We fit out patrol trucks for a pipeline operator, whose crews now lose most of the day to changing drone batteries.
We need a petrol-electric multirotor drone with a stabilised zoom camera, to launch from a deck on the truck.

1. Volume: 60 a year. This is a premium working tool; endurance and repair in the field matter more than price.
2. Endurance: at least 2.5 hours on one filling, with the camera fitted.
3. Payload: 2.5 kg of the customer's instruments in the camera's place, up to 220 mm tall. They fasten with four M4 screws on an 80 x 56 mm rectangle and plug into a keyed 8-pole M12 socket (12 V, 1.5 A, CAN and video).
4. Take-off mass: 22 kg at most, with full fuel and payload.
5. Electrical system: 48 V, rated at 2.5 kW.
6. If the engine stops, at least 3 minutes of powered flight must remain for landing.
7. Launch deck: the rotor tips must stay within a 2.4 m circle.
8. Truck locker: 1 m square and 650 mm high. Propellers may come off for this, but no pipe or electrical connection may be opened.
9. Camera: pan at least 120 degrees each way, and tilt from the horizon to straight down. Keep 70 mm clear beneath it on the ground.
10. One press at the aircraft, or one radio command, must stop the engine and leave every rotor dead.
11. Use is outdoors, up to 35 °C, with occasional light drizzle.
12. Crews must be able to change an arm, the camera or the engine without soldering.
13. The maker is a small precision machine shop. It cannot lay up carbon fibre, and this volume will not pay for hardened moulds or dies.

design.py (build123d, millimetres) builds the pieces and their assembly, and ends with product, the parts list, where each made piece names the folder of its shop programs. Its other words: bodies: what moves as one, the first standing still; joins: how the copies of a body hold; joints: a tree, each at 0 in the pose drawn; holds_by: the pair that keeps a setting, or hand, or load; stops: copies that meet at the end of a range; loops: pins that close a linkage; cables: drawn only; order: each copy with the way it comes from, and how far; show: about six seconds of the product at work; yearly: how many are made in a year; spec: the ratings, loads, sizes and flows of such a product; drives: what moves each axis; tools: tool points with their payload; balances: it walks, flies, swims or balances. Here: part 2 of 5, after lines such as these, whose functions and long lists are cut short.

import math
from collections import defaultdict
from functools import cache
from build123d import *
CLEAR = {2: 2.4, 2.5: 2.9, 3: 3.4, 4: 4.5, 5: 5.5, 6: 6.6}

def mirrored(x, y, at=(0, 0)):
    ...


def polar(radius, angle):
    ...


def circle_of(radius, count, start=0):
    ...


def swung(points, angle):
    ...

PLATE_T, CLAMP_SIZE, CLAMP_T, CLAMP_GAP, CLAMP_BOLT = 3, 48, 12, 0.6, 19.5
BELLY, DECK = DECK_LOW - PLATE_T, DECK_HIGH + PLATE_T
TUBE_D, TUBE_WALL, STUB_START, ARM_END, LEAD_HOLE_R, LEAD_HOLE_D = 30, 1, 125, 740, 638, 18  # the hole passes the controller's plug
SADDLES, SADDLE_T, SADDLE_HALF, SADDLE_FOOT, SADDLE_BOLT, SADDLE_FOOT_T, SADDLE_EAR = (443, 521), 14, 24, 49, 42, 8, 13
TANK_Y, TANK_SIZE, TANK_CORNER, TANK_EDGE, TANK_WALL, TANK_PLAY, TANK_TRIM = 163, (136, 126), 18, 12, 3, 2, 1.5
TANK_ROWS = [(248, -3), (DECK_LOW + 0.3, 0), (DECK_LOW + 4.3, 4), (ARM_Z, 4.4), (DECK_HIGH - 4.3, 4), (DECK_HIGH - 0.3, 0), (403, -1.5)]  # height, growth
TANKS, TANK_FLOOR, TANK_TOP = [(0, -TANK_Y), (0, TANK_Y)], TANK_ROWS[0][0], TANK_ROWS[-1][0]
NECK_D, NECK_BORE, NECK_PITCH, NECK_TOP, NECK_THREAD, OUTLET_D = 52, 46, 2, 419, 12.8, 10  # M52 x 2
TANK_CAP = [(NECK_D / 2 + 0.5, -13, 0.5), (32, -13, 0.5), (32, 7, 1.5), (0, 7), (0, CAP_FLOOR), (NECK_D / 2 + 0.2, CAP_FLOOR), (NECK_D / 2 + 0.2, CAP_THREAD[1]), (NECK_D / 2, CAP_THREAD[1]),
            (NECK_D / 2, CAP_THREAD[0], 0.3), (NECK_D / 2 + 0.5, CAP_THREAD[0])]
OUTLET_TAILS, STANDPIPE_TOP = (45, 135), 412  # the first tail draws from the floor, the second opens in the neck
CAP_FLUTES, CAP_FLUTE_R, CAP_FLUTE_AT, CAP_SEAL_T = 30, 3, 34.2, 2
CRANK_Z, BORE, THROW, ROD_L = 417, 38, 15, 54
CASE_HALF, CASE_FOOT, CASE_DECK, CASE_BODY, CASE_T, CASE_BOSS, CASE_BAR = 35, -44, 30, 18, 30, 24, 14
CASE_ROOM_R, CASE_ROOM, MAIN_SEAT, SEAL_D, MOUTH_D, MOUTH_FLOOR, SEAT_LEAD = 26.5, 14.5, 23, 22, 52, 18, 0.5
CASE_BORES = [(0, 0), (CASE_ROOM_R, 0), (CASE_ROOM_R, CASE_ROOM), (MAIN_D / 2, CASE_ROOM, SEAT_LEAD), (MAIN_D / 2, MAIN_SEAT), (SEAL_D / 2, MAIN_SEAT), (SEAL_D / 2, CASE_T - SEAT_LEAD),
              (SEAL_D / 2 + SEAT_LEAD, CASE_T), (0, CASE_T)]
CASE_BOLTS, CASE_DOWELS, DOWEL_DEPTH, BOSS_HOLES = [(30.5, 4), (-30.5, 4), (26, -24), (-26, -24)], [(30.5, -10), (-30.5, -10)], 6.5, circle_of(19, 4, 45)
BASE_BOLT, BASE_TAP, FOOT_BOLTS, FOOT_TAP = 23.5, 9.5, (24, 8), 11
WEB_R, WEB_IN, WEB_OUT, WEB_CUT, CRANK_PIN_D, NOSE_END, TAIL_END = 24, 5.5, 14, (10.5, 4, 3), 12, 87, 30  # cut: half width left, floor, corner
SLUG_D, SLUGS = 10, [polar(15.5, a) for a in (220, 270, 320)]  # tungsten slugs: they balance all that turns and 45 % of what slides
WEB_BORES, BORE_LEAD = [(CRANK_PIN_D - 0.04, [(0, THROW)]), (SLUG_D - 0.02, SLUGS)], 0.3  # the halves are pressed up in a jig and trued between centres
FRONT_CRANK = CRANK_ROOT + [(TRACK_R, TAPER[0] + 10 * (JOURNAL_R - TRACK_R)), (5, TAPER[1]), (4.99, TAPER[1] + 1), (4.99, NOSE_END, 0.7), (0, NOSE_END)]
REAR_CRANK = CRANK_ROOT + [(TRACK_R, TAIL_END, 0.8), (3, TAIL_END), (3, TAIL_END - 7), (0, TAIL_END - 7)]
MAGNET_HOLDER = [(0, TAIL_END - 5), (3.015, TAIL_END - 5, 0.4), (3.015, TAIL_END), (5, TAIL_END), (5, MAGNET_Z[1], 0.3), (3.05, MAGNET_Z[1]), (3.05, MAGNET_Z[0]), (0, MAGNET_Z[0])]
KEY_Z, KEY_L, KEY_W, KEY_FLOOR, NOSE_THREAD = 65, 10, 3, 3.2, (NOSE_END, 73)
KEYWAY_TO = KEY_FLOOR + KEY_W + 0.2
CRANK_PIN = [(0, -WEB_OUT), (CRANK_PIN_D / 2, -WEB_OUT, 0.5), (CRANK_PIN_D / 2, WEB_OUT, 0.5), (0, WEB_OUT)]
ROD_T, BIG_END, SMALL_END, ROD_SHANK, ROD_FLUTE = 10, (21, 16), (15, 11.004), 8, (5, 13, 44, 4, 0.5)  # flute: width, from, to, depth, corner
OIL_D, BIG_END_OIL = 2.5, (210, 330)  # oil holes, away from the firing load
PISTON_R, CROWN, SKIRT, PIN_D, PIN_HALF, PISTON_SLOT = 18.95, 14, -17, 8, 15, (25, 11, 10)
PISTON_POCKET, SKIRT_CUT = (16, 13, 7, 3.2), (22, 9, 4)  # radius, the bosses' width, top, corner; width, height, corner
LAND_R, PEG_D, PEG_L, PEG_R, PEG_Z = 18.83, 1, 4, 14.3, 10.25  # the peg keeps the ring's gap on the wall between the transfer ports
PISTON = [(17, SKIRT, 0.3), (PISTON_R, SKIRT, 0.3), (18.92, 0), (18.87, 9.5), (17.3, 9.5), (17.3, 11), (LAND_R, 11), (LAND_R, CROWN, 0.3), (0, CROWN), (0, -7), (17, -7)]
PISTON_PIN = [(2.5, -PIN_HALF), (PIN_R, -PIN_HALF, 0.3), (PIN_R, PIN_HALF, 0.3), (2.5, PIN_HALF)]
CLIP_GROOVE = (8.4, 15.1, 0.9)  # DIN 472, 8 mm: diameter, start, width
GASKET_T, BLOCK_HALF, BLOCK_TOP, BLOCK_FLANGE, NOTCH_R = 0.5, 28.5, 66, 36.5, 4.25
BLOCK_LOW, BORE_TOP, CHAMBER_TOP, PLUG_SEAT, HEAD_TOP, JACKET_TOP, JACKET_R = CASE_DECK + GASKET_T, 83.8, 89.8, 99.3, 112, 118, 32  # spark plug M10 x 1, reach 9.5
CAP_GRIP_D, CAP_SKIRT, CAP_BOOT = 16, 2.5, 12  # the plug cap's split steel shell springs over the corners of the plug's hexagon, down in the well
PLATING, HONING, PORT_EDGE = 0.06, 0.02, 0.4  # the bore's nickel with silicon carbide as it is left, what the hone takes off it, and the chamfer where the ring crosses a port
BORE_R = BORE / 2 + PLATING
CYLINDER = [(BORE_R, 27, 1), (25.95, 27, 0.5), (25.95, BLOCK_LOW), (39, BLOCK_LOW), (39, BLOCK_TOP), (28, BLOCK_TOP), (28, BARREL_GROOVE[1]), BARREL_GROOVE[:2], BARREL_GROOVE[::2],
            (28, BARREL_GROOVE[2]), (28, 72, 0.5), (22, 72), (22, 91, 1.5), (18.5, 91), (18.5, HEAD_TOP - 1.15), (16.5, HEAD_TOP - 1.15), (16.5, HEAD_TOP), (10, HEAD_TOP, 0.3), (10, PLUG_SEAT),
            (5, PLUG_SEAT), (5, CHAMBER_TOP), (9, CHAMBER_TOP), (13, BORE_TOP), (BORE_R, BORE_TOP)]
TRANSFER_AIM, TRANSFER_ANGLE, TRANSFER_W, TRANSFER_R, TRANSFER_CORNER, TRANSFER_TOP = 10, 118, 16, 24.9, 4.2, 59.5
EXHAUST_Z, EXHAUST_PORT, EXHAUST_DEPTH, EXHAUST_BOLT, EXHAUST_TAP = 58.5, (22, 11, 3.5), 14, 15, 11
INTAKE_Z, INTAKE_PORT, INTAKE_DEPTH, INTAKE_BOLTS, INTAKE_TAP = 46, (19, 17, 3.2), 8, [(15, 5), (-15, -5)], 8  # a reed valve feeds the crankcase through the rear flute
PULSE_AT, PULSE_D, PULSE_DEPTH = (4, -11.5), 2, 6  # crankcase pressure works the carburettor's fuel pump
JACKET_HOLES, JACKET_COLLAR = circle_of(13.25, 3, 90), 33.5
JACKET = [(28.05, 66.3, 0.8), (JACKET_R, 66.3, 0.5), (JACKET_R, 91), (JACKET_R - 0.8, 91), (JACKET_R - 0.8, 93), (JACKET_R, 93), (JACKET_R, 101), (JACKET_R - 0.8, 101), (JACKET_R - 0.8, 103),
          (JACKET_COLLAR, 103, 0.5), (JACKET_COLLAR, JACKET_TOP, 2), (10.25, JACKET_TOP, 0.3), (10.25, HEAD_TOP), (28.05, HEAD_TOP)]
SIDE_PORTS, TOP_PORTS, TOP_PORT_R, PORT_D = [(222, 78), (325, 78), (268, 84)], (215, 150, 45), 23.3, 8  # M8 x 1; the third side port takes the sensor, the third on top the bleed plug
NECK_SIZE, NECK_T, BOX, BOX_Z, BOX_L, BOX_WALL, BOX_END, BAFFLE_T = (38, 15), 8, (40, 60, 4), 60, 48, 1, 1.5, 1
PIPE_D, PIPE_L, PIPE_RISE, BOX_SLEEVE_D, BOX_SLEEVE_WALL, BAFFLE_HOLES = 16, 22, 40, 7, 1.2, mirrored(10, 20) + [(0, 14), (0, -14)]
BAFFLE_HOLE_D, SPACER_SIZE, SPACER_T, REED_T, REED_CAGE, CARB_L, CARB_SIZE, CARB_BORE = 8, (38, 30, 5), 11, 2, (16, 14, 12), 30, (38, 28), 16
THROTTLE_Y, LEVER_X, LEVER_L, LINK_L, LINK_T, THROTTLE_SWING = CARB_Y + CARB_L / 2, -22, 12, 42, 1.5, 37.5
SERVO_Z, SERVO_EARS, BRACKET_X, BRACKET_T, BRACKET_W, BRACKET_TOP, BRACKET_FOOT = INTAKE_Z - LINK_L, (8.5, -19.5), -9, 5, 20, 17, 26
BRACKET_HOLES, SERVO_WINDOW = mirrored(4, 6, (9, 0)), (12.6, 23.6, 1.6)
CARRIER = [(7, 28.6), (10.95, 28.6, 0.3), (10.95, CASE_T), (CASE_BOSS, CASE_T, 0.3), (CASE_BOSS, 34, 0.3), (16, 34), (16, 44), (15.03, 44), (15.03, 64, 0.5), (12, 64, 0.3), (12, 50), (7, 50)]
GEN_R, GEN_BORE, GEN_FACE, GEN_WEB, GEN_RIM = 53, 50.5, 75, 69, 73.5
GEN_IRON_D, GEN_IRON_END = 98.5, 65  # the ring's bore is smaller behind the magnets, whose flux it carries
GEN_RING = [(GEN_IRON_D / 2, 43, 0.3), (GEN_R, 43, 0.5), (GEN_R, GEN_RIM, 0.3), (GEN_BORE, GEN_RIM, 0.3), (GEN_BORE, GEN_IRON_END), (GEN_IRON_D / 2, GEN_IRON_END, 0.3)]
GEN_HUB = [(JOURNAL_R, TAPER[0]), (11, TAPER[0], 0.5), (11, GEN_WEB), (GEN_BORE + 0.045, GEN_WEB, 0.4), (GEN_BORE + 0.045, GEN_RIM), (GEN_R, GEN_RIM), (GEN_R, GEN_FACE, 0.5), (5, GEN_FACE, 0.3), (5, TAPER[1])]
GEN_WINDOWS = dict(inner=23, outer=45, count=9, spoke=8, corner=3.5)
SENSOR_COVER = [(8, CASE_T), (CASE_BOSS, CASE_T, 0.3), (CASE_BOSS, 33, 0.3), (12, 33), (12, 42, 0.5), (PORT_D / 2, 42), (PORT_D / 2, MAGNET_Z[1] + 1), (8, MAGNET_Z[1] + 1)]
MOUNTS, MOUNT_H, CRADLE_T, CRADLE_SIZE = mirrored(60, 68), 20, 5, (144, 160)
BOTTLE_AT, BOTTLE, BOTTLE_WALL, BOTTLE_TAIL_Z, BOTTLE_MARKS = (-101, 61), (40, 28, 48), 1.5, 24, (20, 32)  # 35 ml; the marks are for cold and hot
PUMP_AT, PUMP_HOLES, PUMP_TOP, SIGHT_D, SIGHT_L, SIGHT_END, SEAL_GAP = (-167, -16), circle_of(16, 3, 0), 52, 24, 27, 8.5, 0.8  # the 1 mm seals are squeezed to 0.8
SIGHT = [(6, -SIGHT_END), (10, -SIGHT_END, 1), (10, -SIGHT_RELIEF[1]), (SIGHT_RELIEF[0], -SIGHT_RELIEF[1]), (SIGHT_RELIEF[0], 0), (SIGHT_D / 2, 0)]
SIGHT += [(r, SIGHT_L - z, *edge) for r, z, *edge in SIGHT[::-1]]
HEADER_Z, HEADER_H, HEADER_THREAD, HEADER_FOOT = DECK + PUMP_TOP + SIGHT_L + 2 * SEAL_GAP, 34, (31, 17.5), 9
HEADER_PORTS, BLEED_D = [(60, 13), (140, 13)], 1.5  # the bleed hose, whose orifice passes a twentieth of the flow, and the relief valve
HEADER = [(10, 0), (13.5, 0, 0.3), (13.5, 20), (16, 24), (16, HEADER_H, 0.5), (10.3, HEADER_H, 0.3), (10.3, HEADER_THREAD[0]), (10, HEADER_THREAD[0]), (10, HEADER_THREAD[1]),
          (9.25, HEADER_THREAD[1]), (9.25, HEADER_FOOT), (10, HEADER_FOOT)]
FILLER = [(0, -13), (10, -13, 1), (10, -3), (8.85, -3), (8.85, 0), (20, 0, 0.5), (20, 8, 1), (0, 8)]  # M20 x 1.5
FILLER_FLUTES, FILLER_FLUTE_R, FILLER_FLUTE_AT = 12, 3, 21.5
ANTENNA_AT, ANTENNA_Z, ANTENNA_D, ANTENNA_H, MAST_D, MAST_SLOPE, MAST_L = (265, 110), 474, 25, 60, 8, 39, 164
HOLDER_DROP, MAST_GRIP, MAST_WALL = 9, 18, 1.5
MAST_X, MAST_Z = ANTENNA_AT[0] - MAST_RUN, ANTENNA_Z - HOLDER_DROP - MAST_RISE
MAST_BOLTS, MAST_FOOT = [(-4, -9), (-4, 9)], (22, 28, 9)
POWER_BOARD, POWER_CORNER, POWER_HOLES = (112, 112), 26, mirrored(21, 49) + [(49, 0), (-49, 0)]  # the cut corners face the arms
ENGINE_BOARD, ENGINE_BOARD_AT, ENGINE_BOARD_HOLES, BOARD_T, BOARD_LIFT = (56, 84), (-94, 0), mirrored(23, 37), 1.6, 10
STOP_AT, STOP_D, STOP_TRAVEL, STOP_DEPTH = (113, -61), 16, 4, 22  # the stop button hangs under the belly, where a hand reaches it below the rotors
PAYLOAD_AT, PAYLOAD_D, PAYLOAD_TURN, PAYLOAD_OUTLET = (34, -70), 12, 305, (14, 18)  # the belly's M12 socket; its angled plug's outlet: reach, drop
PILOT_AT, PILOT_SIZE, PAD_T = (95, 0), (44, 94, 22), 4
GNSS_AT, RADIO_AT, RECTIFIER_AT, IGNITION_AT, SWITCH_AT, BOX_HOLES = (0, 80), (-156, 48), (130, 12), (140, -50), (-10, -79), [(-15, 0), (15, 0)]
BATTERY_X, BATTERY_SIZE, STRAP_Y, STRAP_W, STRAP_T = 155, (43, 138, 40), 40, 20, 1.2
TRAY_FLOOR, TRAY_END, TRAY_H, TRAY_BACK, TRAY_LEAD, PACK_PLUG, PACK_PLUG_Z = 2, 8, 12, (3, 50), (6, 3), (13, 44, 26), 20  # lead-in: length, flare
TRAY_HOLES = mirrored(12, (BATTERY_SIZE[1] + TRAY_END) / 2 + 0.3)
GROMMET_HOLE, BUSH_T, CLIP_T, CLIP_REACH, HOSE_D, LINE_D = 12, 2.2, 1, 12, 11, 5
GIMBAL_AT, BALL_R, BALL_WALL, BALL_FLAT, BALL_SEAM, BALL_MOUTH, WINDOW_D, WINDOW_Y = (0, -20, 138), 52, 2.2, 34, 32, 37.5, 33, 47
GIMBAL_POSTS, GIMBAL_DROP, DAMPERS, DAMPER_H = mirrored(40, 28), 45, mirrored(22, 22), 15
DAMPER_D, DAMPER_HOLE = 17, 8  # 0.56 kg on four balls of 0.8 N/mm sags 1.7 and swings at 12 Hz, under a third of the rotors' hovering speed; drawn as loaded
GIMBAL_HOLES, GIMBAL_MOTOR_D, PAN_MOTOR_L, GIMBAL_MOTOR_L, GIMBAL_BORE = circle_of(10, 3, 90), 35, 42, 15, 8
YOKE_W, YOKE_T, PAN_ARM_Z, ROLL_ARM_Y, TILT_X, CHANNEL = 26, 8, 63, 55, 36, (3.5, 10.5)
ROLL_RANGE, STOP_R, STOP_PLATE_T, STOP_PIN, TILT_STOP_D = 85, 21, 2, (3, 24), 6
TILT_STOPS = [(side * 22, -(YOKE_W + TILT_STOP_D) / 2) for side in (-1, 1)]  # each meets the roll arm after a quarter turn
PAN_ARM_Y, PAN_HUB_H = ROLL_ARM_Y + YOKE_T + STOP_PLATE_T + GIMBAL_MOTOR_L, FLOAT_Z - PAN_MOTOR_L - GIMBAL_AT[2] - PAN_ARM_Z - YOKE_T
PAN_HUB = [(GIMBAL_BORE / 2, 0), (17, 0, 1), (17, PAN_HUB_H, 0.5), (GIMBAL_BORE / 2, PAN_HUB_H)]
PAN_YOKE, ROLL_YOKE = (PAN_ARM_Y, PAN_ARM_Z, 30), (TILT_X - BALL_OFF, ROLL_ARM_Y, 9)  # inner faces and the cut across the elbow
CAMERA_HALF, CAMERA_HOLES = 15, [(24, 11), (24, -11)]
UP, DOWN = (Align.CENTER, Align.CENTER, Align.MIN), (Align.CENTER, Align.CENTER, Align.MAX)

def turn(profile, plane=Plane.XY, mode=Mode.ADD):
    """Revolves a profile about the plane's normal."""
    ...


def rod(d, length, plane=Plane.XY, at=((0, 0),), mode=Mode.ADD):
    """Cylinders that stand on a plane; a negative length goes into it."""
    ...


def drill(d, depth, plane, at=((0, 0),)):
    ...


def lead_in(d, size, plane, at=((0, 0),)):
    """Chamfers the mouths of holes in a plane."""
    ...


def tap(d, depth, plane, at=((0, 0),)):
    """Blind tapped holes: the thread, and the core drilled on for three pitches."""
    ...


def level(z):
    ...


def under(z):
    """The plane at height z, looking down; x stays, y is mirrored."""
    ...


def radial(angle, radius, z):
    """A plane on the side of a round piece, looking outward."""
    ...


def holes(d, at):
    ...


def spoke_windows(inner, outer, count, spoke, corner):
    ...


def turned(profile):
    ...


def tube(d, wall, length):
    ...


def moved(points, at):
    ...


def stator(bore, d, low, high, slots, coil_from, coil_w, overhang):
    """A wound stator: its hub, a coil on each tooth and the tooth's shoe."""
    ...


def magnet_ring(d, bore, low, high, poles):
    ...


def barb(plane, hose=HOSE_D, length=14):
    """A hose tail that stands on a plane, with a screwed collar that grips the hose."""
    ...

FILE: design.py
@cache
def make_radiator_saddle():
    low, top = -CLAMP_SIZE / 2, -0.5
    with BuildPart() as saddle:
        with BuildSketch() as face:
            Polygon((-SADDLE_FOOT, low), (SADDLE_FOOT, low), (SADDLE_FOOT, low + SADDLE_FOOT_T), (SADDLE_HALF, low + SADDLE_FOOT_T), (SADDLE_HALF, top),
                    (-SADDLE_HALF, top), (-SADDLE_HALF, low + SADDLE_FOOT_T), (-SADDLE_FOOT, low + SADDLE_FOOT_T), align=None)
            fillet([v for v in face.vertices() if abs(v.X) == SADDLE_HALF and v.Y < top - 1], 14)
            Circle(TUBE_D / 2, mode=Mode.SUBTRACT)
        extrude(amount=SADDLE_T / 2, both=True)
        drill(CLEAR[3], SADDLE_FOOT_T, Plane.XZ.offset(-low - SADDLE_FOOT_T).reverse(), [(-SADDLE_BOLT, 0), (SADDLE_BOLT, 0)])
        drill(4, 7, Plane.XZ.offset(-top).reverse(), [(-CLAMP_BOLT, 0), (CLAMP_BOLT, 0)])  # for heat-set inserts
    return saddle.part


@cache
def make_radiator_strap():
    with BuildPart() as strap:
        with BuildSketch():
            Circle(TUBE_D / 2 + 6)
            Rectangle(2 * SADDLE_HALF, SADDLE_EAR, align=(Align.CENTER, Align.MIN))
            with Locations((0, 0.5)):
                Rectangle(4 * SADDLE_HALF, TUBE_D, align=(Align.CENTER, Align.MAX), mode=Mode.SUBTRACT)
            Circle(TUBE_D / 2, mode=Mode.SUBTRACT)
        extrude(amount=SADDLE_T / 2, both=True)
        drill(CLEAR[3], SADDLE_EAR, Plane.XZ.offset(-SADDLE_EAR).reverse(), [(-CLAMP_BOLT, 0), (CLAMP_BOLT, 0)])
    return strap.part


PUMP_TAIL, PUMP_PORTS = 16, ((215, 42), (262, 42), (330, 40))  # two inlets, one outlet


@cache
def make_coolant_pump():
    with BuildPart() as pump:
        turn([(0, 0), (21, 0, 1), (21, 33), (23, 33), (23, PUMP_TOP - 3, 1), (14.5, PUMP_TOP - 3), (14.5, PUMP_TOP), (10, PUMP_TOP), (10, PUMP_TOP - HEADER_FOOT), (9, PUMP_TOP - HEADER_FOOT), (9, 38), (0, 38)])
        for angle, z in PUMP_PORTS:
            barb(radial(angle, 22, z), length=PUMP_TAIL)
        rod(3, 7, at=PUMP_HOLES, mode=Mode.SUBTRACT)
    return pump.part


@cache
def make_sight_tube():
    return turned(SIGHT)


@cache
def make_sight_seal():
    return flat_ring(SIGHT_D + 2, 20, 1)


@cache
def make_header():
    with BuildPart() as header:
        turn(HEADER)
        for angle, z in HEADER_PORTS:
            drill(PORT_D, 8, radial(angle, 14, z))
    return header.part


@cache
def make_filler_cap():
    with BuildPart() as cap:
        turn(FILLER)
        drill(2 * FILLER_FLUTE_R, FILLER[-1][1], level(FILLER[-1][1]), circle_of(FILLER_FLUTE_AT, FILLER_FLUTES))
    return cap.part


@cache
def make_filler_seal():
    return flat_ring(30, 20, 1)


def port_fitting():
    """The M8 x 1 stud and hexagon of a fitting or sensor."""
    rod(PORT_D, -4.5)
    with BuildSketch(mode=Mode.PRIVATE) as flats:
        RegularPolygon(5.5, 6, major_radius=False)
    extrude(flats.sketch, 4)


@cache
def make_hose_barb(orifice=5):
    with BuildPart() as fitting:
        port_fitting()
        barb(level(4))
        drill(5, 18, level(18))
        drill(orifice, 4.5, level(0))
    return fitting.part


@cache
def make_relief_valve():
    with BuildPart() as valve:
        port_fitting()
        rod(9, 9, level(4))
        barb(radial(180, 3, 9), LINE_D)  # the tail points down
        drill(2, 14, radial(180, 17, 9))
    return valve.part


@cache
def make_bleed_plug():
    with BuildPart() as plug:
        turn([(0, -5), (PORT_D / 2, -5, 0.5), (PORT_D / 2, 0), (6, 0), (6, 3, 0.5), (0, 3)])
        hex_socket(4, 3, 4)
    return plug.part


BOTTLE_TAIL = radial(180, BOTTLE[0] / 2, BOTTLE_TAIL_Z)


@cache
def make_recovery_bottle():
    (length, width, height), floor, dip = BOTTLE, 8, (BOTTLE_WALL + 2 - BOTTLE[0] / 2, 0)
    with BuildPart() as bottle:
        with BuildSketch():
            RectangleRounded(length, width, 4)
        extrude(amount=height)
        with BuildSketch(*[level(z) for z in BOTTLE_MARKS]):
            with Locations((0, width / 2)):
                Rectangle(length / 2, 1)
        extrude(amount=1)
        rod(20, 6, level(height))  # its cap, with an air hole
        with BuildSketch(level(floor)):
            RectangleRounded(length - 2 * BOTTLE_WALL, width - 2 * BOTTLE_WALL, 4 - BOTTLE_WALL)
        extrude(amount=height - floor - BOTTLE_WALL, mode=Mode.SUBTRACT)
        drill(1, 6 + BOTTLE_WALL, level(height + 6))
        barb(BOTTLE_TAIL, LINE_D)
        rod(5, BOTTLE_TAIL_Z - floor + 1, level(floor + 2), [dip])  # the dip tube
        drill(2, BOTTLE_TAIL_Z - floor, level(BOTTLE_TAIL_Z + 1), [dip])
        drill(2, 14 + BOTTLE_WALL + 2, BOTTLE_TAIL.offset(14))
        rod(3, 6, at=BOX_HOLES, mode=Mode.SUBTRACT)
    return bottle.part


@cache
def make_hose_elbow():
    with BuildPart() as elbow:
        rod(PORT_D, -6)
        rod(12, 15)
        chamfer(elbow.edges().sort_by(Axis.Z)[-1], 1.5)
        barb(radial(0, 4, 9), length=17)
        drill(5, 17, level(11))
        drill(5, 22, radial(0, 21, 9))
    return elbow.part


@cache
def make_sensor():
    with BuildPart() as sensor:
        port_fitting()
        rod(7, 3, level(4))
    return sensor.part


# ---------------------------------------------------------------- fuel
def tank_body(inset):
    """The tank's outside, or with an inset the room in it."""
    rows = [(TANK_FLOOR + inset, TANK_ROWS[0][1] * (1 - inset / (TANK_ROWS[1][0] - TANK_FLOOR))), *TANK_ROWS[1:-1], (TANK_TOP - inset, TANK_ROWS[-1][1])]
    lift = [0, 0.4, 0.4, 0, -0.4, -0.4, 0]  # keeps the wall even over the belt's shoulders
    rows = [(z + inset * k, grow - inset) for (z, grow), k in zip(rows, lift)]
    with BuildPart() as tank:
        for (z, grow), (next_z, next_grow) in zip(rows, rows[1:]):
            with BuildSketch(level(z)):
                RectangleRounded(TANK_SIZE[0] + 2 * grow, TANK_SIZE[1] + 2 * grow, TANK_CORNER + grow)
            extrude(amount=next_z - z, taper=math.degrees(math.atan2(grow - next_grow, next_z - z)))
        ends = tank.faces().sort_by(Axis.Z)
        fillet(ends[0].edges() + ends[-1].edges(), TANK_EDGE - inset)
    return tank.part


@cache
def make_fuel_tank():
    outside, room = tank_body(0), tank_body(TANK_WALL)
    with BuildPart() as tank:
        add(outside)
        turn([(0, TANK_TOP - 1), (NECK_D / 2, TANK_TOP - 1), (NECK_D / 2, NECK_TOP, 1.2), (0, NECK_TOP)])
        add(room, mode=Mode.SUBTRACT)
        drill(NECK_BORE, 30, level(NECK_TOP))
        fillet([e for e in tank.edges().filter_by(GeomType.CIRCLE) if abs(2 * e.radius - NECK_BORE) < 0.01 and e.center().Z < TANK_TOP], TANK_WALL)
        drill(OUTLET_D, 10, under(TANK_FLOOR))
    return tank.part


@cache
def make_tank_cap():
    with BuildPart() as cap:
        turn(TANK_CAP)  # sealed: the tanks breathe freely through the vent valve
        drill(2 * CAP_FLUTE_R, 20, level(7), circle_of(CAP_FLUTE_AT, CAP_FLUTES))
    return cap.part


def flat_ring(d, bore, thickness, at=(), hole=0):
    with BuildPart() as ring:
        with BuildSketch():
            Circle(d / 2)
            holes(bore, [(0, 0)])
            if at:
                holes(hole, at)
        extrude(amount=thickness)
    return ring.part


@cache
def make_cap_seal():
    return flat_ring(NECK_D - 0.5, 40, CAP_SEAL_T)


@cache
def make_tank_outlet():
    with BuildPart() as outlet:
        turn([(0, -22), (6, -22, 2), (7, -6), (12, -3), (12, 0), (OUTLET_D / 2 + 0.3, 0), (OUTLET_D / 2 + 0.3, TANK_WALL + 0.2), (OUTLET_D / 2 + 1, TANK_WALL + 0.2), (4.5, 6), (0, 6)])
        rod(3.2, STANDPIPE_TOP - TANK_FLOOR, at=[polar(2.7, OUTLET_TAILS[1])])
        for angle in OUTLET_TAILS:
            barb(radial(angle, 5, -15), LINE_D)
            drill(2, 16.5, radial(angle, 19, -15))
            rod(2.2, NECK_TOP - TANK_FLOOR + 16, level(-16.5), [polar(2.7, angle)], Mode.SUBTRACT)
    return outlet.part


VENT_TAIL = radial(270, 5, -7)


@cache
def make_vent_valve():
    with BuildPart() as valve:
        rod(6, 9)
        with BuildSketch():
            RegularPolygon(6, 6, major_radius=False)
        extrude(amount=-14)
        barb(VENT_TAIL, LINE_D)
        drill(2, 19, VENT_TAIL.offset(14))
        drill(3, 8.5, under(-14))
    return valve.part


# ---------------------------------------------------------------- engine
CASE_TOP = Plane((0, CASE_DECK, 0), (1, 0, 0), (0, 1, 0))
CASE_BOTTOM = Plane((0, CASE_FOOT, 0), (1, 0, 0), (0, -1, 0))


@cache
def make_crankcase_half():
    """The split face is z = 0, the cylinder stands at +y."""
    with BuildPart() as case:
        with BuildSketch() as body:
            Polygon((CASE_DECK, CASE_DECK), (-CASE_DECK, CASE_DECK), (-CASE_DECK, CASE_BAR), (-CASE_HALF, 7), (-CASE_HALF, -16), (-31, -26), (-31, CASE_FOOT), (-17, CASE_FOOT), (-17, -30),
                    (17, -30), (17, CASE_FOOT), (31, CASE_FOOT), (31, -26), (CASE_HALF, -16), (CASE_HALF, 7), (CASE_DECK, CASE_BAR), align=None)
            fillet([v for v in body.vertices() if CASE_FOOT < v.Y < CASE_DECK], 5.5)
        extrude(amount=CASE_BODY)
        with BuildSketch(level(CASE_BODY)) as boss:
            Circle(CASE_BOSS)
            with Locations((0, CASE_BAR + 2)):
                Rectangle(2 * CASE_DECK, CASE_DECK - CASE_BAR - 2, align=(Align.CENTER, Align.MIN))
            fillet([v for v in boss.vertices() if abs(v.Y - CASE_BAR - 2) < 0.01 and abs(v.X) < CASE_BOSS], 3.5)
        extrude(amount=CASE_T - CASE_BODY)
        turn(CASE_BORES, mode=Mode.SUBTRACT)  # seats for a 6001 bearing and a 12 x 22 x 5 lip seal
        drill(MOUTH_D, CASE_DECK - MOUTH_FLOOR, CASE_TOP)
        drill(CLEAR[4], CASE_BODY, level(CASE_BODY), CASE_BOLTS)
        rod(4, DOWEL_DEPTH, at=CASE_DOWELS, mode=Mode.SUBTRACT)
        tap(3, 7, level(CASE_T), BOSS_HOLES)
        tap(4, BASE_TAP, CASE_TOP, [(-BASE_BOLT, -BASE_BOLT), (BASE_BOLT, -BASE_BOLT)])
        tap(5, FOOT_TAP, CASE_BOTTOM, [(-FOOT_BOLTS[0], FOOT_BOLTS[1]), FOOT_BOLTS])
    return case.part


def crank_half(profile):
    turn(profile)
    half, floor, corner = WEB_CUT
    with BuildSketch(level(WEB_IN), mode=Mode.PRIVATE) as cuts:
        with Locations(*[(side * (half + WEB_R), floor + WEB_R) for side in (-1, 1)]):
            RectangleRounded(2 * WEB_R, 2 * WEB_R, corner)
    extrude(cuts.sketch, WEB_OUT - WEB_IN, mode=Mode.SUBTRACT)  # what stays is the counterweight
    for d, at in WEB_BORES:
        drill(d, WEB_OUT - WEB_IN, level(WEB_OUT), at)
        lead_in(d, BORE_LEAD, under(WEB_IN), [(x, -y) for x, y in at])


@cache
def make_front_crank():
    with BuildPart() as crank:
        crank_half(FRONT_CRANK)
        with BuildSketch(Plane((0, KEY_FLOOR, KEY_Z), (0, 0, 1), (0, 1, 0))):
            SlotOverall(KEY_L, KEY_W)  # DIN 6885 A key
        extrude(amount=KEY_W, mode=Mode.SUBTRACT)
    return crank.part


@cache
def make_rear_crank():
    with BuildPart() as crank:
        crank_half(REAR_CRANK)
    return crank.part


@cache
def make_crank_pin():
    return turned(CRANK_PIN)


@cache
def make_magnet_holder():
    return turned(MAGNET_HOLDER)


@cache
def make_balance_slug():
    return turned([(0, WEB_IN), (SLUG_D / 2, WEB_IN, 0.3), (SLUG_D / 2, WEB_OUT, 0.3), (0, WEB_OUT)])


ROD_EYES = [(BIG_END[1], (0, 0)), (SMALL_END[1], (0, ROD_L))]
OIL_FACES = [radial(angle, BIG_END[0] / 2, 0) for angle in BIG_END_OIL] + [radial(90, ROD_L + SMALL_END[0] / 2, 0)]


@cache
def make_connecting_rod():
    width, start, end, depth, corner = ROD_FLUTE
    with BuildPart() as con_rod:  # its hardened eyes are the needles' outer races
        with BuildSketch() as face:
            Circle(BIG_END[0] / 2)
            Rectangle(ROD_SHANK, ROD_L, align=(Align.CENTER, Align.MIN))
            with Locations((0, ROD_L)):
                Circle(SMALL_END[0] / 2)
            fillet([v for v in face.vertices() if abs(abs(v.X) - ROD_SHANK / 2) < 0.01], 10)
            for d, at in ROD_EYES:
                holes(d, [at])
        extrude(amount=ROD_T / 2, both=True)
        with BuildSketch(level(ROD_T / 2 - depth), level(-ROD_T / 2)):
            with Locations((0, (start + end) / 2)):
                SlotOverall(end - start, width, rotation=90)
        extrude(amount=depth, mode=Mode.SUBTRACT)
        fillet([e for e in con_rod.edges() if abs(abs(e.center().Z) - ROD_T / 2 + depth) < 0.01], corner)
        for d, (x, y) in ROD_EYES:
            lead_in(d, BORE_LEAD, level(ROD_T / 2), [(x, y)])
            lead_in(d, BORE_LEAD, under(-ROD_T / 2), [(x, -y)])
        for oil in OIL_FACES:
            drill(OIL_D, 4, oil)
    return con_rod.part


def piston_pocket():
    radius, boss, _, corner = PISTON_POCKET
    with BuildSketch() as pocket:
        Circle(radius)
        with Locations(*[(0, side * (PISTON_SLOT[1] + radius) / 2) for side in (-1, 1)]):
            Rectangle(boss, radius, mode=Mode.SUBTRACT)
        fillet([v for v in pocket.vertices() if abs(v.Y) > PISTON_SLOT[1]], corner)
    return pocket.sketch


@cache
def make_piston():
    groove_d, groove_at, groove_w = CLIP_GROOVE
    with BuildPart() as piston:
        turn(PISTON)
        rod(PEG_D, PEG_L, radial(0, PEG_R, PEG_Z), mode=Mode.SUBTRACT)
        extrude(level(SKIRT) * piston_pocket(), PISTON_POCKET[2] - SKIRT, mode=Mode.SUBTRACT)
        with BuildSketch(level(SKIRT)):
            SlotOverall(*PISTON_SLOT[:2])
        extrude(amount=PISTON_SLOT[2] - SKIRT, mode=Mode.SUBTRACT)
        with BuildSketch(Plane.XZ):
            with Locations((0, SKIRT)):
                RectangleRounded(SKIRT_CUT[0], 2 * SKIRT_CUT[1], SKIRT_CUT[2])  # clears the webs and opens the flutes at bottom dead centre
        extrude(amount=BORE, both=True, mode=Mode.SUBTRACT)
        drill(PIN_D, 2 * BORE, radial(90, BORE, 0))
        for side in (90, 270):
            rod(groove_d, groove_w, radial(side, groove_at, 0), mode=Mode.SUBTRACT)
    return piston.part


@cache
def make_piston_pin():
    return turned(PISTON_PIN)


@cache
def make_piston_ring():
    with BuildPart() as ring:
        tube(BORE - 0.02, 1.5, 1.45)
        with Locations((BORE / 2, 0, 0)):
            Box(6, 0.3, 4, mode=Mode.SUBTRACT)
        with Locations((PEG_R + PEG_L / 2 + 0.1, 0, 0)):
            Box(PEG_L, PEG_D + 0.3, 4, mode=Mode.SUBTRACT)
    return ring.part

EXHAUST_FACE = Plane((-BLOCK_HALF, 0, EXHAUST_Z), (0, -1, 0), (-1, 0, 0))
INTAKE_FACE = Plane((0, BLOCK_HALF, INTAKE_Z), (-1, 0, 0), (0, 1, 0))
BASE_BOLTS, EXHAUST_BOLTS = mirrored(BASE_BOLT, BASE_BOLT), [(-EXHAUST_BOLT, 0), (EXHAUST_BOLT, 0)]


def transfer_flutes():
    with BuildSketch() as flutes:
        with Locations(Pos(TRANSFER_AIM, 0) * Rot(0, 0, TRANSFER_ANGLE) * Pos(TRANSFER_W / 2, 0)):
            Rectangle(BORE, TRANSFER_W, align=(Align.MIN, Align.CENTER))
        Circle(TRANSFER_R, mode=Mode.INTERSECT)
        fillet([v for v in flutes.vertices() if math.hypot(v.X, v.Y) > BORE / 2], TRANSFER_CORNER)
        mirror(about=Plane.XZ)
    return flutes.sketch


@cache
def make_cylinder():
    with BuildPart() as cylinder:
        turn(CYLINDER)
        with BuildSketch(level(BLOCK_LOW)):
            Circle(BORE + 2)
            RectangleRounded(2 * BLOCK_HALF, 2 * BLOCK_HALF, NOTCH_R, mode=Mode.SUBTRACT)
        extrude(amount=BLOCK_TOP - BLOCK_LOW, mode=Mode.SUBTRACT)
        with BuildSketch(level(BLOCK_FLANGE)):
            with Locations(*mirrored(BASE_BOLT + NOTCH_R, BASE_BOLT + NOTCH_R)):
                RectangleRounded(4 * NOTCH_R, 4 * NOTCH_R, NOTCH_R)  # room for the base screws
        extrude(amount=BLOCK_TOP - BLOCK_FLANGE, mode=Mode.SUBTRACT)
        drill(CLEAR[4], BLOCK_FLANGE - BLOCK_LOW, level(BLOCK_FLANGE), BASE_BOLTS)
        extrude(transfer_flutes(), TRANSFER_TOP, dir=(0, 0, 1), mode=Mode.SUBTRACT)
        for face, port, depth in ((EXHAUST_FACE, EXHAUST_PORT, EXHAUST_DEPTH), (INTAKE_FACE, INTAKE_PORT, INTAKE_DEPTH)):
            with BuildSketch(face):
                RectangleRounded(*port)
            extrude(amount=-depth, mode=Mode.SUBTRACT)
        in_bore = [e for e in cylinder.edges() if all(abs(math.hypot((e @ t).X, (e @ t).Y) - BORE_R) < 0.001 for t in (0, 0.5, 1))]
        chamfer([e for e in in_bore if abs(e.center().Z - EXHAUST_Z) < EXHAUST_PORT[1]], PORT_EDGE)  # round the exhaust, and along the flutes' roofs
        drill(PULSE_D, PULSE_DEPTH, INTAKE_FACE, [PULSE_AT])
        tap(4, EXHAUST_TAP, EXHAUST_FACE, EXHAUST_BOLTS)
        tap(4, INTAKE_TAP, INTAKE_FACE, INTAKE_BOLTS)
        tap(3, 7, level(HEAD_TOP), JACKET_HOLES)
    return cylinder.part


@cache
def make_water_jacket():
    with BuildPart() as jacket:
        turn(JACKET)
        drill(CLEAR[3], JACKET_TOP - HEAD_TOP, level(JACKET_TOP), JACKET_HOLES)
        drill(PORT_D, JACKET_TOP - HEAD_TOP, level(JACKET_TOP), [polar(TOP_PORT_R, a) for a in TOP_PORTS])
        for angle, z in SIDE_PORTS:
            drill(PORT_D, 6, radial(angle, JACKET_R, z))
    return jacket.part


@cache
def make_base_gasket():
    with BuildPart() as gasket:
        with BuildSketch():
            RectangleRounded(2 * CASE_DECK, 2 * CASE_DECK, NOTCH_R)
            holes(MOUTH_D + 0.4, [(0, 0)])
            holes(CLEAR[4], BASE_BOLTS)
        extrude(amount=GASKET_T)
    return gasket.part


def port_flange(thickness):
    with BuildPart() as flange:
        with BuildSketch():
            RectangleRounded(*NECK_SIZE, 4)
            RectangleRounded(*EXHAUST_PORT, mode=Mode.SUBTRACT)
            holes(CLEAR[4], EXHAUST_BOLTS)
        extrude(amount=thickness)
    return flange.part


@cache
def make_exhaust_gasket():
    return port_flange(GASKET_T)


@cache
def make_exhaust_neck():
    return port_flange(NECK_T)


def box_plate(inset):
    """An end or baffle of the silencer, about the exhaust port's axis."""
    with BuildSketch() as plate:
        with Locations((0, BOX_Z - EXHAUST_Z)):
            RectangleRounded(BOX[0] - 2 * inset, BOX[1] - 2 * inset, BOX[2] - inset)
        holes(CLEAR[4], EXHAUST_BOLTS)
    return plate.sketch


@cache
def make_silencer_shell():
    with BuildPart() as shell:
        with BuildSketch():
            RectangleRounded(*BOX)
            RectangleRounded(BOX[0] - 2 * BOX_WALL, BOX[1] - 2 * BOX_WALL, BOX[2] - BOX_WALL, mode=Mode.SUBTRACT)
        extrude(amount=BOX_L)
    return shell.part


@cache
def make_silencer_inlet():
    with BuildPart() as plate:
        with BuildSketch():
            add(box_plate(0))
            RectangleRounded(*EXHAUST_PORT, mode=Mode.SUBTRACT)
        extrude(amount=BOX_END)
    return plate.part


@cache
def make_silencer_baffle():
    with BuildPart() as plate:
        with BuildSketch():
            add(box_plate(BOX_WALL + 0.1))
            holes(BAFFLE_HOLE_D, moved(BAFFLE_HOLES, (0, BOX_Z - EXHAUST_Z)))
            with Locations(*[(x + math.copysign(BOX_SLEEVE_D / 2, x), y) for x, y in EXHAUST_BOLTS]):
                SlotCenterToCenter(BOX_SLEEVE_D, BOX_SLEEVE_D + 0.4, mode=Mode.SUBTRACT)
        extrude(amount=BAFFLE_T)
    return plate.part


@cache
def make_silencer_sleeve():
    with BuildPart() as sleeve:  # carries a screw's clamp through the box
        tube(BOX_SLEEVE_D, BOX_SLEEVE_WALL, BOX_L)
    return sleeve.part


@cache
def make_silencer_lid():
    with BuildPart() as plate:
        with BuildSketch():
            add(box_plate(0))
            holes(PIPE_D - 2, [(0, 0)])
        extrude(amount=BOX_END)
    return plate.part


@cache
def make_tail_pipe():
    with BuildPart() as pipe:  # aimed up between the hoses and over the header
        rod(PIPE_D, PIPE_L + 10, level(-10))
        drill(PIPE_D - 2, PIPE_L + 10, level(PIPE_L))
        split(bisect_by=Plane((0, 0, 0), z_dir=(0, polar(1, PIPE_RISE)[1], polar(1, PIPE_RISE)[0])), keep=Keep.TOP)
    return pipe.part


def intake_flange(thickness):
    with BuildPart() as flange:
        with BuildSketch():
            RectangleRounded(*SPACER_SIZE)
            RectangleRounded(*INTAKE_PORT, mode=Mode.SUBTRACT)
            holes(PULSE_D, [PULSE_AT])
            holes(CLEAR[4], INTAKE_BOLTS)
        extrude(amount=thickness)
    return flange.part


@cache
def make_intake_spacer():
    return intake_flange(SPACER_T)  # houses the reed valve and keeps the cylinder's heat from the carburettor


@cache
def make_intake_gasket():
    return intake_flange(GASKET_T)


@cache
def make_reed_valve():
    width, height, length = REED_CAGE
    with BuildPart() as valve:
        with BuildSketch():
            RectangleRounded(*SPACER_SIZE)
            holes(PULSE_D, [PULSE_AT])
            holes(CLEAR[4], INTAKE_BOLTS)
        extrude(amount=REED_T)
        with BuildSketch(Plane.YZ):
            Polygon((-height / 2, 0), (-1, -length), (1, -length), (height / 2, 0), align=None)
        extrude(amount=width / 2, both=True)
        with Locations((0, 0, REED_T)):
            Box(width - 2, height - 2, REED_T + length - 2, align=DOWN, mode=Mode.SUBTRACT)
    return valve.part


CARB_TAIL = Plane((11, CARB_SIZE[1] / 2 + 4, CARB_L / 2), z_dir=(1, 0, 0))


@cache
def make_carburettor():
    with BuildPart() as carb:
        with BuildSketch():
            RectangleRounded(*CARB_SIZE, 3)
        extrude(amount=CARB_L)
        with Locations((0, CARB_SIZE[1] / 2 + 4, CARB_L / 2)):
            Box(26, 8, 26)  # the diaphragm chamber
        rod(CARB_BORE + 5, 14, level(CARB_L))
        barb(CARB_TAIL, LINE_D)
        drill(CARB_BORE, CARB_L + 14, level(CARB_L + 14))
        drill(CLEAR[4], CARB_L, level(CARB_L), INTAKE_BOLTS)
        rod(PULSE_D, 6, at=[PULSE_AT], mode=Mode.SUBTRACT)
        drill(4.1, 2 * CARB_SIZE[0], radial(0, CARB_SIZE[0], CARB_L / 2))
    return carb.part


def lever():
    """A lever at z = 0 that points along y, with a tapped hole for the link's pin."""
    with BuildSketch(mode=Mode.PRIVATE) as arm:
        Circle(4)
        with Locations((0, LEVER_L / 2)):
            SlotCenterToCenter(LEVER_L, 6, rotation=90)
        holes(2, [(0, LEVER_L)])
    extrude(arm.sketch, -2.5)


@cache
def make_throttle():
    with BuildPart() as throttle:
        lever()
        rod(4, LEVER_X - CARB_SIZE[0] / 2)
        with Locations(Pos(0, 0, LEVER_X) * Rot(0, 0, 45) * Rot(90, 0, 0)):
            Cylinder(CARB_BORE / 2 - 0.2, 1)  # the butterfly
    return throttle.part


@cache
def make_air_filter():
    return turned([(10.2, 0), (12.5, 0), (12.5, 6), (20, 6, 2), (20, 22, 4), (0, 22), (0, 18), (10.2, 18)])


@cache
def make_servo_case():
    """The output turns about z and the lever's face is z = 0; the case's long end is at +x."""
    ear = LEVER_X - BRACKET_X
    with BuildPart() as case:
        with Locations((5.5, 0, -5)):
            Box(23, 12, 26, align=DOWN)
        fillet(case.edges().filter_by(Axis.Z), 1.5)
        with Locations((5.5, 0, ear)):
            Box(33, 12, 2, align=UP)
        rod(11, 2, level(-5))
        drill(4.9, 5, level(-3))
        drill(2.2, 2, level(ear + 2), [(-z, 0) for z in SERVO_EARS])
    return case.part


@cache
def make_servo_horn():
    with BuildPart() as horn:
        lever()
        rod(4.8, -7.9)
    return horn.part


@cache
def make_throttle_link():
    with BuildPart() as link:
        with BuildSketch():
            with Locations((LINK_L / 2, 0)):
                SlotCenterToCenter(LINK_L, 8)
            holes(3.2, [(0, 0), (LINK_L, 0)])
        extrude(amount=LINK_T)
    return link.part


@cache
def make_link_pin():
    return turned([(0, -2.4), (1, -2.4), (1, 0), (1.5, 0), (1.5, 1.8), (2.5, 1.8), (2.5, 3.3, 0.3), (0, 3.3)])


SERVO_SEAT = Plane((BRACKET_X, SERVO_Z - CASE_FOOT, 0), (0, 0, 1), (-1, 0, 0))
BRACKET_SOLE = Plane((0, 0, 0), (1, 0, 0), (0, -1, 0))


@cache
def make_servo_bracket():
    """It stands on the cradle at y = 0. Its first resonance is at three times the engine's speed or more."""
    top, x = BRACKET_TOP - CASE_FOOT, BRACKET_X
    with BuildPart() as bracket:
        with BuildSketch() as side:
            Polygon((x, 0), (x + BRACKET_FOOT, 0), (x + BRACKET_FOOT, BRACKET_T), (x + BRACKET_T, BRACKET_T), (x + BRACKET_T, top), (x, top), align=None)
            fillet([v for v in side.vertices() if (v.X, v.Y) == (x + BRACKET_T, BRACKET_T)], 5.5)
        extrude(amount=BRACKET_W / 2, both=True)
        with BuildSketch(SERVO_SEAT):
            with Locations((0, sum(SERVO_EARS) / 2)):
                RectangleRounded(*SERVO_WINDOW)
        extrude(amount=-BRACKET_T, mode=Mode.SUBTRACT)
        drill(2, BRACKET_T, SERVO_SEAT, [(0, z) for z in SERVO_EARS])
        drill(CLEAR[3], BRACKET_T, BRACKET_SOLE, BRACKET_HOLES)
    return bracket.part


@cache
def make_spark_plug():
    with BuildPart() as plug:
        rod(10, -9.5)
        with BuildSketch(level(1.5)):
            RegularPolygon(7, 6, major_radius=False)
        extrude(amount=7)
        rod(14, 1.5)
        rod(10, 42)
        rod(2, -12)
    return plug.part


@cache
def make_plug_cap():
    with BuildPart() as cap:
        turn([(CAP_GRIP_D / 2, CAP_SKIRT, 0.5), (9, CAP_SKIRT), (9, 58.7, 2), (0, 58.7), (0, 42), (4.85, 42), (4.85, CAP_BOOT), (CAP_GRIP_D / 2, CAP_BOOT)])
        rod(9, 12, radial(0, 7, 38))
    return cap.part


@cache
def make_stator_carrier():
    with BuildPart() as carrier:
        turn(CARRIER)
        drill(CLEAR[3], 4, level(CASE_T + 4), BOSS_HOLES)
    return carrier.part


@cache
def make_generator_stator():
    return stator(30, 93, 44, 64, 18, 26, 8.6, 4)


@cache
def make_generator_magnets():
    return magnet_ring(GEN_IRON_D - 0.1, 94, 44, 64, 20)


@cache
def make_generator_ring():
    return turned(GEN_RING)


@cache
def make_generator_hub():
    with BuildPart() as hub:
        turn(GEN_HUB)
        extrude(level(GEN_FACE) * spoke_windows(**GEN_WINDOWS), -8, mode=Mode.SUBTRACT)
        with Locations((0, 0, GEN_FACE)):
            Box(KEYWAY_TO, KEY_W, 20, align=(Align.MIN, Align.CENTER, Align.MAX), mode=Mode.SUBTRACT)
    return hub.part


@cache
def make_key():
    with BuildPart() as key:
        with BuildSketch():
            SlotOverall(KEY_L, KEY_W)
        extrude(amount=KEY_W)
    return key.part


@cache
def make_sensor_cover():
    with BuildPart() as cover:
        turn(SENSOR_COVER)
        drill(CLEAR[3], 3, level(CASE_T + 3), BOSS_HOLES)
    return cover.part


CRADLE_BOLTS = mirrored(*FOOT_BOLTS)


@cache
def make_engine_cradle():
    x, y = CRADLE_SIZE[0] / 2, CRADLE_SIZE[1] / 2
    half = [(40, -34), (46, -y), (x, -y), (x, -56), (52, -24), (36, -14), (36, 24), (x, 56), (x, y), (44, y), (30, 72)]
    with BuildPart() as cradle:
        with BuildSketch() as face:
            Polygon(*half, *[(-a, b) for a, b in half[::-1]], align=None)
            fillet(face.vertices(), 8)
            RectangleRounded(30, 40, 6, mode=Mode.SUBTRACT)
            holes(CLEAR[6], MOUNTS)
            holes(CLEAR[5], CRADLE_BOLTS)
            holes(3, moved(BRACKET_HOLES, (0, THROTTLE_Y)))
        extrude(amount=CRADLE_T)
    return cradle.part


# ---------------------------------------------------------------- antennas and electrics
MAST_AXIS = Plane((0, 0, 0), (0, 1, 0), (polar(1, MAST_SLOPE)[0], 0, polar(1, MAST_SLOPE)[1]))


@cache
def make_mast():
    with BuildPart() as mast:
        tube(MAST_D, MAST_WALL, MAST_L)
    return mast.part


@cache
def make_mast_foot():
    """The mast's lower end is the origin."""
    floor = DECK - MAST_Z
    with BuildPart() as foot:
        with BuildSketch(level(floor)):
            with Locations((-1, 0)):
                RectangleRounded(*MAST_FOOT[:2], 4)
        extrude(amount=MAST_FOOT[2])
        with BuildSketch(Plane.XZ) as side:
            Polygon((-12, floor), (10, floor), *swung([(MAST_GRIP, -9), (MAST_GRIP, 9)], MAST_SLOPE), (-12, 2), align=None)
            fillet([v for v in side.vertices() if v.Y > 0], 3)
        extrude(amount=9, both=True)
        rod(MAST_D + 0.3, MAST_GRIP, MAST_AXIS, mode=Mode.SUBTRACT)
        drill(5, 5, MAST_AXIS)
        drill(5, 20, level(-1), [(-3, 0)])
        rod(4, 6, level(floor), MAST_BOLTS, Mode.SUBTRACT)
    return foot.part


@cache
def make_antenna_holder():
    """The mast's upper end is the origin."""
    with BuildPart() as holder:
        turn([(0, -4), (5, -4), (ANTENNA_D / 2, HOLDER_DROP - 3), (ANTENNA_D / 2, HOLDER_DROP), (0, HOLDER_DROP)])
        rod(MAST_D + 5, -MAST_GRIP, MAST_AXIS)
        drill(MAST_D + 0.3, MAST_GRIP, MAST_AXIS)
        drill(5, 4, MAST_AXIS.offset(2))
        drill(9.2, HOLDER_DROP - 4, level(HOLDER_DROP))
        drill(5, HOLDER_DROP, level(HOLDER_DROP))
    return holder.part


@cache
def make_satellite_antenna():
    return turned([(0, -4.5), (4.5, -4.5), (4.5, 0), (ANTENNA_D / 2, 0, 0.5), (ANTENNA_D / 2, ANTENNA_H, 2), (0, ANTENNA_H)])


@cache
def make_radio_aerial():
    return turned([(0, -38), (4.5, -38, 2), (5.5, -16), (4.5, -14), (5.5, -12), (5.5, 0), (3, 0), (3, 9), (1.5, 9), (1.5, 14), (0, 14)])


def electronics_box(length, width, height, fins=0):
    with BuildPart() as box:
        Box(length, width, height, align=UP)
        fillet(box.edges().filter_by(Axis.Z), 3)
        if fins:
            with Locations((0, 0, height)), GridLocations(1, width / fins, 1, fins - 1):
                Box(length, 0.6 * width / fins, height * 0.8, mode=Mode.SUBTRACT)
        rod(3, 6, at=BOX_HOLES, mode=Mode.SUBTRACT)
    return box.part


@cache
def make_rectifier():
    return electronics_box(90, 70, 28, fins=10)


@cache
def make_ignition_box():
    return electronics_box(60, 36, 22)


@cache
def make_radio():
    return electronics_box(60, 30, 13)


@cache
def make_pack_switch():
    return electronics_box(64, 30, 16)


@cache
def make_satellite_receiver():
    return electronics_box(60, 28, 13)


@cache
def make_autopilot():
    with BuildPart() as pilot:
        Box(PILOT_SIZE[0], PILOT_SIZE[1], 14, align=UP)
        Box(38, 38, PILOT_SIZE[2], align=UP)
        fillet(pilot.edges().filter_by(Axis.Z), 3)
    return pilot.part


@cache
def make_autopilot_pad():
    with BuildPart() as pad:
        with BuildSketch():
            RectangleRounded(PILOT_SIZE[0] - 4, PILOT_SIZE[1] - 4, 4)
        extrude(amount=PAD_T)
    return pad.part


def board(size, at, corner=0):
    with BuildPart() as bare:
        with BuildSketch() as face:
            Rectangle(*size)
            if corner:
                chamfer(face.vertices(), corner)
            else:
                fillet(face.vertices(), 4)
            holes(3.2, at)
        extrude(amount=BOARD_T)
    return bare.part


@cache
def make_power_board():
    return board(POWER_BOARD, POWER_HOLES, POWER_CORNER)


@cache
def make_engine_board():
    return board(ENGINE_BOARD, ENGINE_BOARD_HOLES)


@cache
def make_stop_switch():
    """The panel's outside is z = 0."""
    return turned([(0, -STOP_DEPTH), (7, -STOP_DEPTH, 0.5), (7, -11), (STOP_D / 2, -11), (STOP_D / 2, 0), (10, 0), (10, 2, 0.5), (5.1, 2), (5.1, -10), (0, -10)])


@cache
def make_stop_button():
    head = 2 + STOP_TRAVEL
    return turned([(0, -5), (5, -5), (5, head), (12, head, 0.5), (12, head + 6, 2), (0, head + 8)])


@cache
def make_payload_socket():
    r = PAYLOAD_D / 2
    return turned([(0, -9), (r, -9, 0.5), (r, 0), (7.5, 0), (7.5, 2), (r, 2), (r, 10, 0.5), (0, 10)])


@cache
def make_payload_plug():
    r, (reach, drop) = PAYLOAD_D / 2, PAYLOAD_OUTLET
    with BuildPart() as plug:
        turn([(r, 3), (7.5, 3, 0.5), (7.5, 12, 0.5), (r, 12), (r, drop + 6, 2), (0, drop + 6), (0, 10.6), (r, 10.6)])
        rod(9, reach, radial(0, 0, drop))
    return plug.part


@cache
def make_battery():
    with BuildPart() as pack:
        Box(*BATTERY_SIZE, align=UP)
        fillet(pack.edges().filter_by(Axis.Y), 2)
        with Locations(((BATTERY_SIZE[0] + PACK_PLUG[0]) / 2, 0, PACK_PLUG_Z)):
            Box(*PACK_PLUG)  # its socket with the harness plug in it, at the frame's open side
    return pack.part


@cache
def make_battery_tray():
    """The pack slides in from +x."""
    (width, length), (lead, flare) = (BATTERY_SIZE[0], BATTERY_SIZE[1] + 0.6), TRAY_LEAD
    mouth = width / 2
    with BuildPart() as tray:
        with BuildSketch():
            RectangleRounded(width, length + 2 * TRAY_END, 3)
            with Locations((-mouth, 0)):
                Rectangle(*TRAY_BACK, align=(Align.MAX, Align.CENTER))  # the back stop, between the straps
        extrude(amount=TRAY_H)
        with BuildSketch(level(TRAY_FLOOR)):
            side = [(-mouth, length / 2), (mouth - lead, length / 2), (mouth, length / 2 + flare)]
            Polygon(*[(x, -y) for x, y in side], *side[::-1], align=None)
        extrude(amount=TRAY_H, mode=Mode.SUBTRACT)
        with BuildSketch(Plane.XZ):
            Polygon((mouth, 0.4), (mouth, TRAY_FLOOR), (mouth - lead, TRAY_FLOOR), align=None)  # the ramp
        extrude(amount=length / 2 + flare, both=True, mode=Mode.SUBTRACT)
        rod(4, 6.5, at=TRAY_HOLES, mode=Mode.SUBTRACT)  # for heat-set inserts
    return tray.part


@cache
def make_battery_strap():
    width, height = BATTERY_SIZE[0], BATTERY_SIZE[2] + TRAY_FLOOR + PLATE_T
    with BuildPart() as strap:
        with BuildSketch(Plane.XZ):
            with Locations((0, height / 2 - PLATE_T)):
                RectangleRounded(width + 2 * STRAP_T, height + 2 * STRAP_T, STRAP_T + 0.5)
                RectangleRounded(width, height, 0.5, mode=Mode.SUBTRACT)
        extrude(amount=STRAP_W / 2, both=True)
    return strap.part


# ---------------------------------------------------------------- gimbal
@cache
def make_gimbal_plate():
    with BuildPart() as plate:
        with BuildSketch():
            RectangleRounded(94, 70, 7)
            holes(GIMBAL_MOTOR_D + 10, [(0, 0)])
            holes(CLEAR[4], GIMBAL_POSTS)
            holes(DAMPER_HOLE, DAMPERS)
        extrude(amount=PLATE_T)
    return plate.part


@cache
def make_floating_plate():
    with BuildPart() as plate:
        with BuildSketch():
            RectangleRounded(60, 60, 8)
            holes(DAMPER_HOLE, DAMPERS)
            holes(CLEAR[2.5], GIMBAL_HOLES)
            holes(GIMBAL_BORE, [(0, 0)])
        extrude(amount=PLATE_T)
    return plate.part


def gimbal_stator(length):
    """The fixed part of a gimbal motor; its mounting face is z = 0 and the output is at -length."""
    with BuildPart() as case:
        turn([(4.1, 0), (4.1, 4.4 - length), (GIMBAL_MOTOR_D / 2, 4.4 - length, 0.5), (GIMBAL_MOTOR_D / 2, 0, 0.5)])
        drill(2.5, 6, level(0), GIMBAL_HOLES)
    return case.part


@cache
def make_pan_stator():
    return gimbal_stator(PAN_MOTOR_L)


@cache
def make_gimbal_stator():
    return gimbal_stator(GIMBAL_MOTOR_L)


@cache
def make_gimbal_rotor():
    with BuildPart() as rotor:
        turn([(3, 0), (GIMBAL_MOTOR_D / 2 - 0.5, 0, 0.5), (GIMBAL_MOTOR_D / 2 - 0.5, 4.2), (4.05, 4.2), (4.05, 14), (3, 14)])
        rod(2.5, 4.2, at=GIMBAL_HOLES, mode=Mode.SUBTRACT)
    return rotor.part


@cache
def make_pan_hub():
    with BuildPart() as hub:
        turn(PAN_HUB)
        drill(CLEAR[2.5], PAN_HUB_H, level(PAN_HUB_H), GIMBAL_HOLES)
    return hub.part


def yoke_line(x, y, elbow, out, past):
    """A line along a gimbal arm, so far out from its inner face."""
    cut = elbow + out * (2 - math.sqrt(2))
    return [(-past, y + out), (x + out - cut, y + out), (x + out, y + out - cut), (x + out, -past)]


def yoke_faces(x, y):
    """The outer faces of a gimbal arm's two ends; their y points along the arm toward the elbow."""
    return Plane((0, y + YOKE_T, 0), (0, 0, 1), (0, 1, 0)), Plane((x + YOKE_T, 0, 0), (0, 0, -1), (1, 0, 0))


def yoke(x, y, elbow):
    """A gimbal arm that carries one motor on the y axis and one on the x axis, with a cable channel in its side."""
    end = YOKE_W / 2
    with BuildPart() as arm:
        with BuildSketch() as side:
            Polygon(*yoke_line(x, y, elbow, 0, end), *yoke_line(x, y, elbow, YOKE_T, end)[::-1], align=None)
            fillet([v for v in side.vertices() if v.X > 0 and v.Y > 0], 8)
        extrude(amount=end, both=True)
        with BuildSketch(level(end)):
            with BuildLine():
                FilletPolyline(*yoke_line(x, y, elbow, YOKE_T / 2, 0), radius=8)
                offset(amount=CHANNEL[0] / 2)
            make_face()
        extrude(amount=-CHANNEL[1], mode=Mode.SUBTRACT)
        for face in yoke_faces(x, y):
            with BuildSketch(face):
                Rectangle(2 * YOKE_W, YOKE_W, align=(Align.CENTER, Align.MAX))
                Circle(end, mode=Mode.SUBTRACT)
            extrude(amount=-YOKE_T, mode=Mode.SUBTRACT)
            drill(GIMBAL_BORE, YOKE_T, face)
            drill(CLEAR[2.5], YOKE_T, face, GIMBAL_HOLES)
    return arm.part


@cache
def make_pan_arm():
    with BuildPart() as arm:
        add(yoke(*PAN_YOKE))
        drill(STOP_PIN[0], YOKE_T, yoke_faces(*PAN_YOKE[:2])[1], [(0, STOP_R)])
    return arm.part


@cache
def make_roll_stop():
    """It turns with the roll arm; the pan arm's pin meets the ends of its slot."""
    slot, reach = STOP_PIN[0] + 0.4, ROLL_RANGE - 0.5
    with BuildPart() as plate:
        with BuildSketch():
            Circle(STOP_R + 5)
            SlotArc(Edge.make_three_point_arc(polar(STOP_R, -reach), (STOP_R, 0), polar(STOP_R, reach)), slot, mode=Mode.SUBTRACT)
            holes(CLEAR[2.5], GIMBAL_HOLES)
            holes(GIMBAL_BORE, [(0, 0)])
        extrude(amount=STOP_PLATE_T)
    return plate.part


@cache
def make_roll_arm():
    return yoke(*ROLL_YOKE)


# In the ball's pieces z is the tilt axis, toward the motor, and y points to the rear.
BALL_HOLES = [(-z, y) for y, z in CAMERA_HOLES]
WINDOW_SEAT = Plane((0, -WINDOW_Y, 0), (1, 0, 0), (0, -1, 0))


@cache
def make_ball_shell():
    floor = TILT_X - GIMBAL_MOTOR_L
    with BuildPart() as ball:
        Sphere(BALL_R, rotation=(0, 0, 90))
        with Locations((0, 0, -BALL_SEAM)):
            Box(3 * BALL_R, 3 * BALL_R, BALL_SEAM + BALL_FLAT, align=UP, mode=Mode.INTERSECT)
        with BuildPart(mode=Mode.SUBTRACT):
            Sphere(BALL_R - BALL_WALL, rotation=(0, 0, 90))
            with Locations((0, 0, BALL_WALL - BALL_SEAM)):
                Box(3 * BALL_R, 3 * BALL_R, BALL_SEAM + BALL_FLAT - 2 * BALL_WALL, align=UP, mode=Mode.INTERSECT)
            drill(GIMBAL_MOTOR_D + 6, 20, under(floor - 3))
            drill(8, 20, under(CAMERA_HALF), [(x, -y) for x, y in BALL_HOLES])
            drill(WINDOW_D + 4, 12, WINDOW_SEAT.offset(9))
        drill(2 * BALL_MOUTH, BALL_WALL + 1, under(-BALL_SEAM))
        drill(GIMBAL_MOTOR_D + 2, BALL_FLAT - floor, level(BALL_FLAT))
        drill(GIMBAL_BORE, 3, level(floor))
        drill(CLEAR[2.5], 3, level(floor), GIMBAL_HOLES)
        drill(5.2, BALL_FLAT - CAMERA_HALF - 4, level(BALL_FLAT), BALL_HOLES)
        drill(CLEAR[2.5], 4, level(CAMERA_HALF + 4), BALL_HOLES)
        rod(WINDOW_D + 0.4, 6, WINDOW_SEAT, mode=Mode.SUBTRACT)
        drill(WINDOW_D - 5, 6, WINDOW_SEAT)
        rod(TILT_STOP_D, 6, level(BALL_FLAT), TILT_STOPS)
    return ball.part


@cache
def make_ball_cover():
    with BuildPart() as cover:
        Sphere(BALL_R)
        with Locations((0, 0, -BALL_FLAT)):
            Box(3 * BALL_R, 3 * BALL_R, BALL_FLAT - BALL_SEAM, align=UP, mode=Mode.INTERSECT)
        turn([(BALL_MOUTH - 2, -BALL_SEAM), (BALL_MOUTH - 0.25, -BALL_SEAM), (BALL_MOUTH - 0.25, 3 - BALL_SEAM, 0.5), (BALL_MOUTH - 2, 3 - BALL_SEAM)])
        rod(9, BALL_SEAM - CAMERA_HALF, level(-BALL_SEAM))
        drill(5.2, BALL_FLAT - CAMERA_HALF - 4, under(-BALL_FLAT))
        drill(CLEAR[2.5], BALL_FLAT, under(-BALL_FLAT))
    return cover.part


@cache
def make_camera():
    with BuildPart() as camera:
        with Locations((0, 3, 0)):
            Box(34, 50, 2 * CAMERA_HALF)
        rod(26, 11, WINDOW_SEAT.offset(22 - WINDOW_Y))
        drill(2.5, 6, level(CAMERA_HALF), BALL_HOLES)
        drill(2.5, 6, under(-CAMERA_HALF))
    return camera.part


@cache
def make_camera_window():
    return turned([(0, 0), (WINDOW_D / 2, 0), (WINDOW_D / 2, 2, 0.3), (0, 2)])
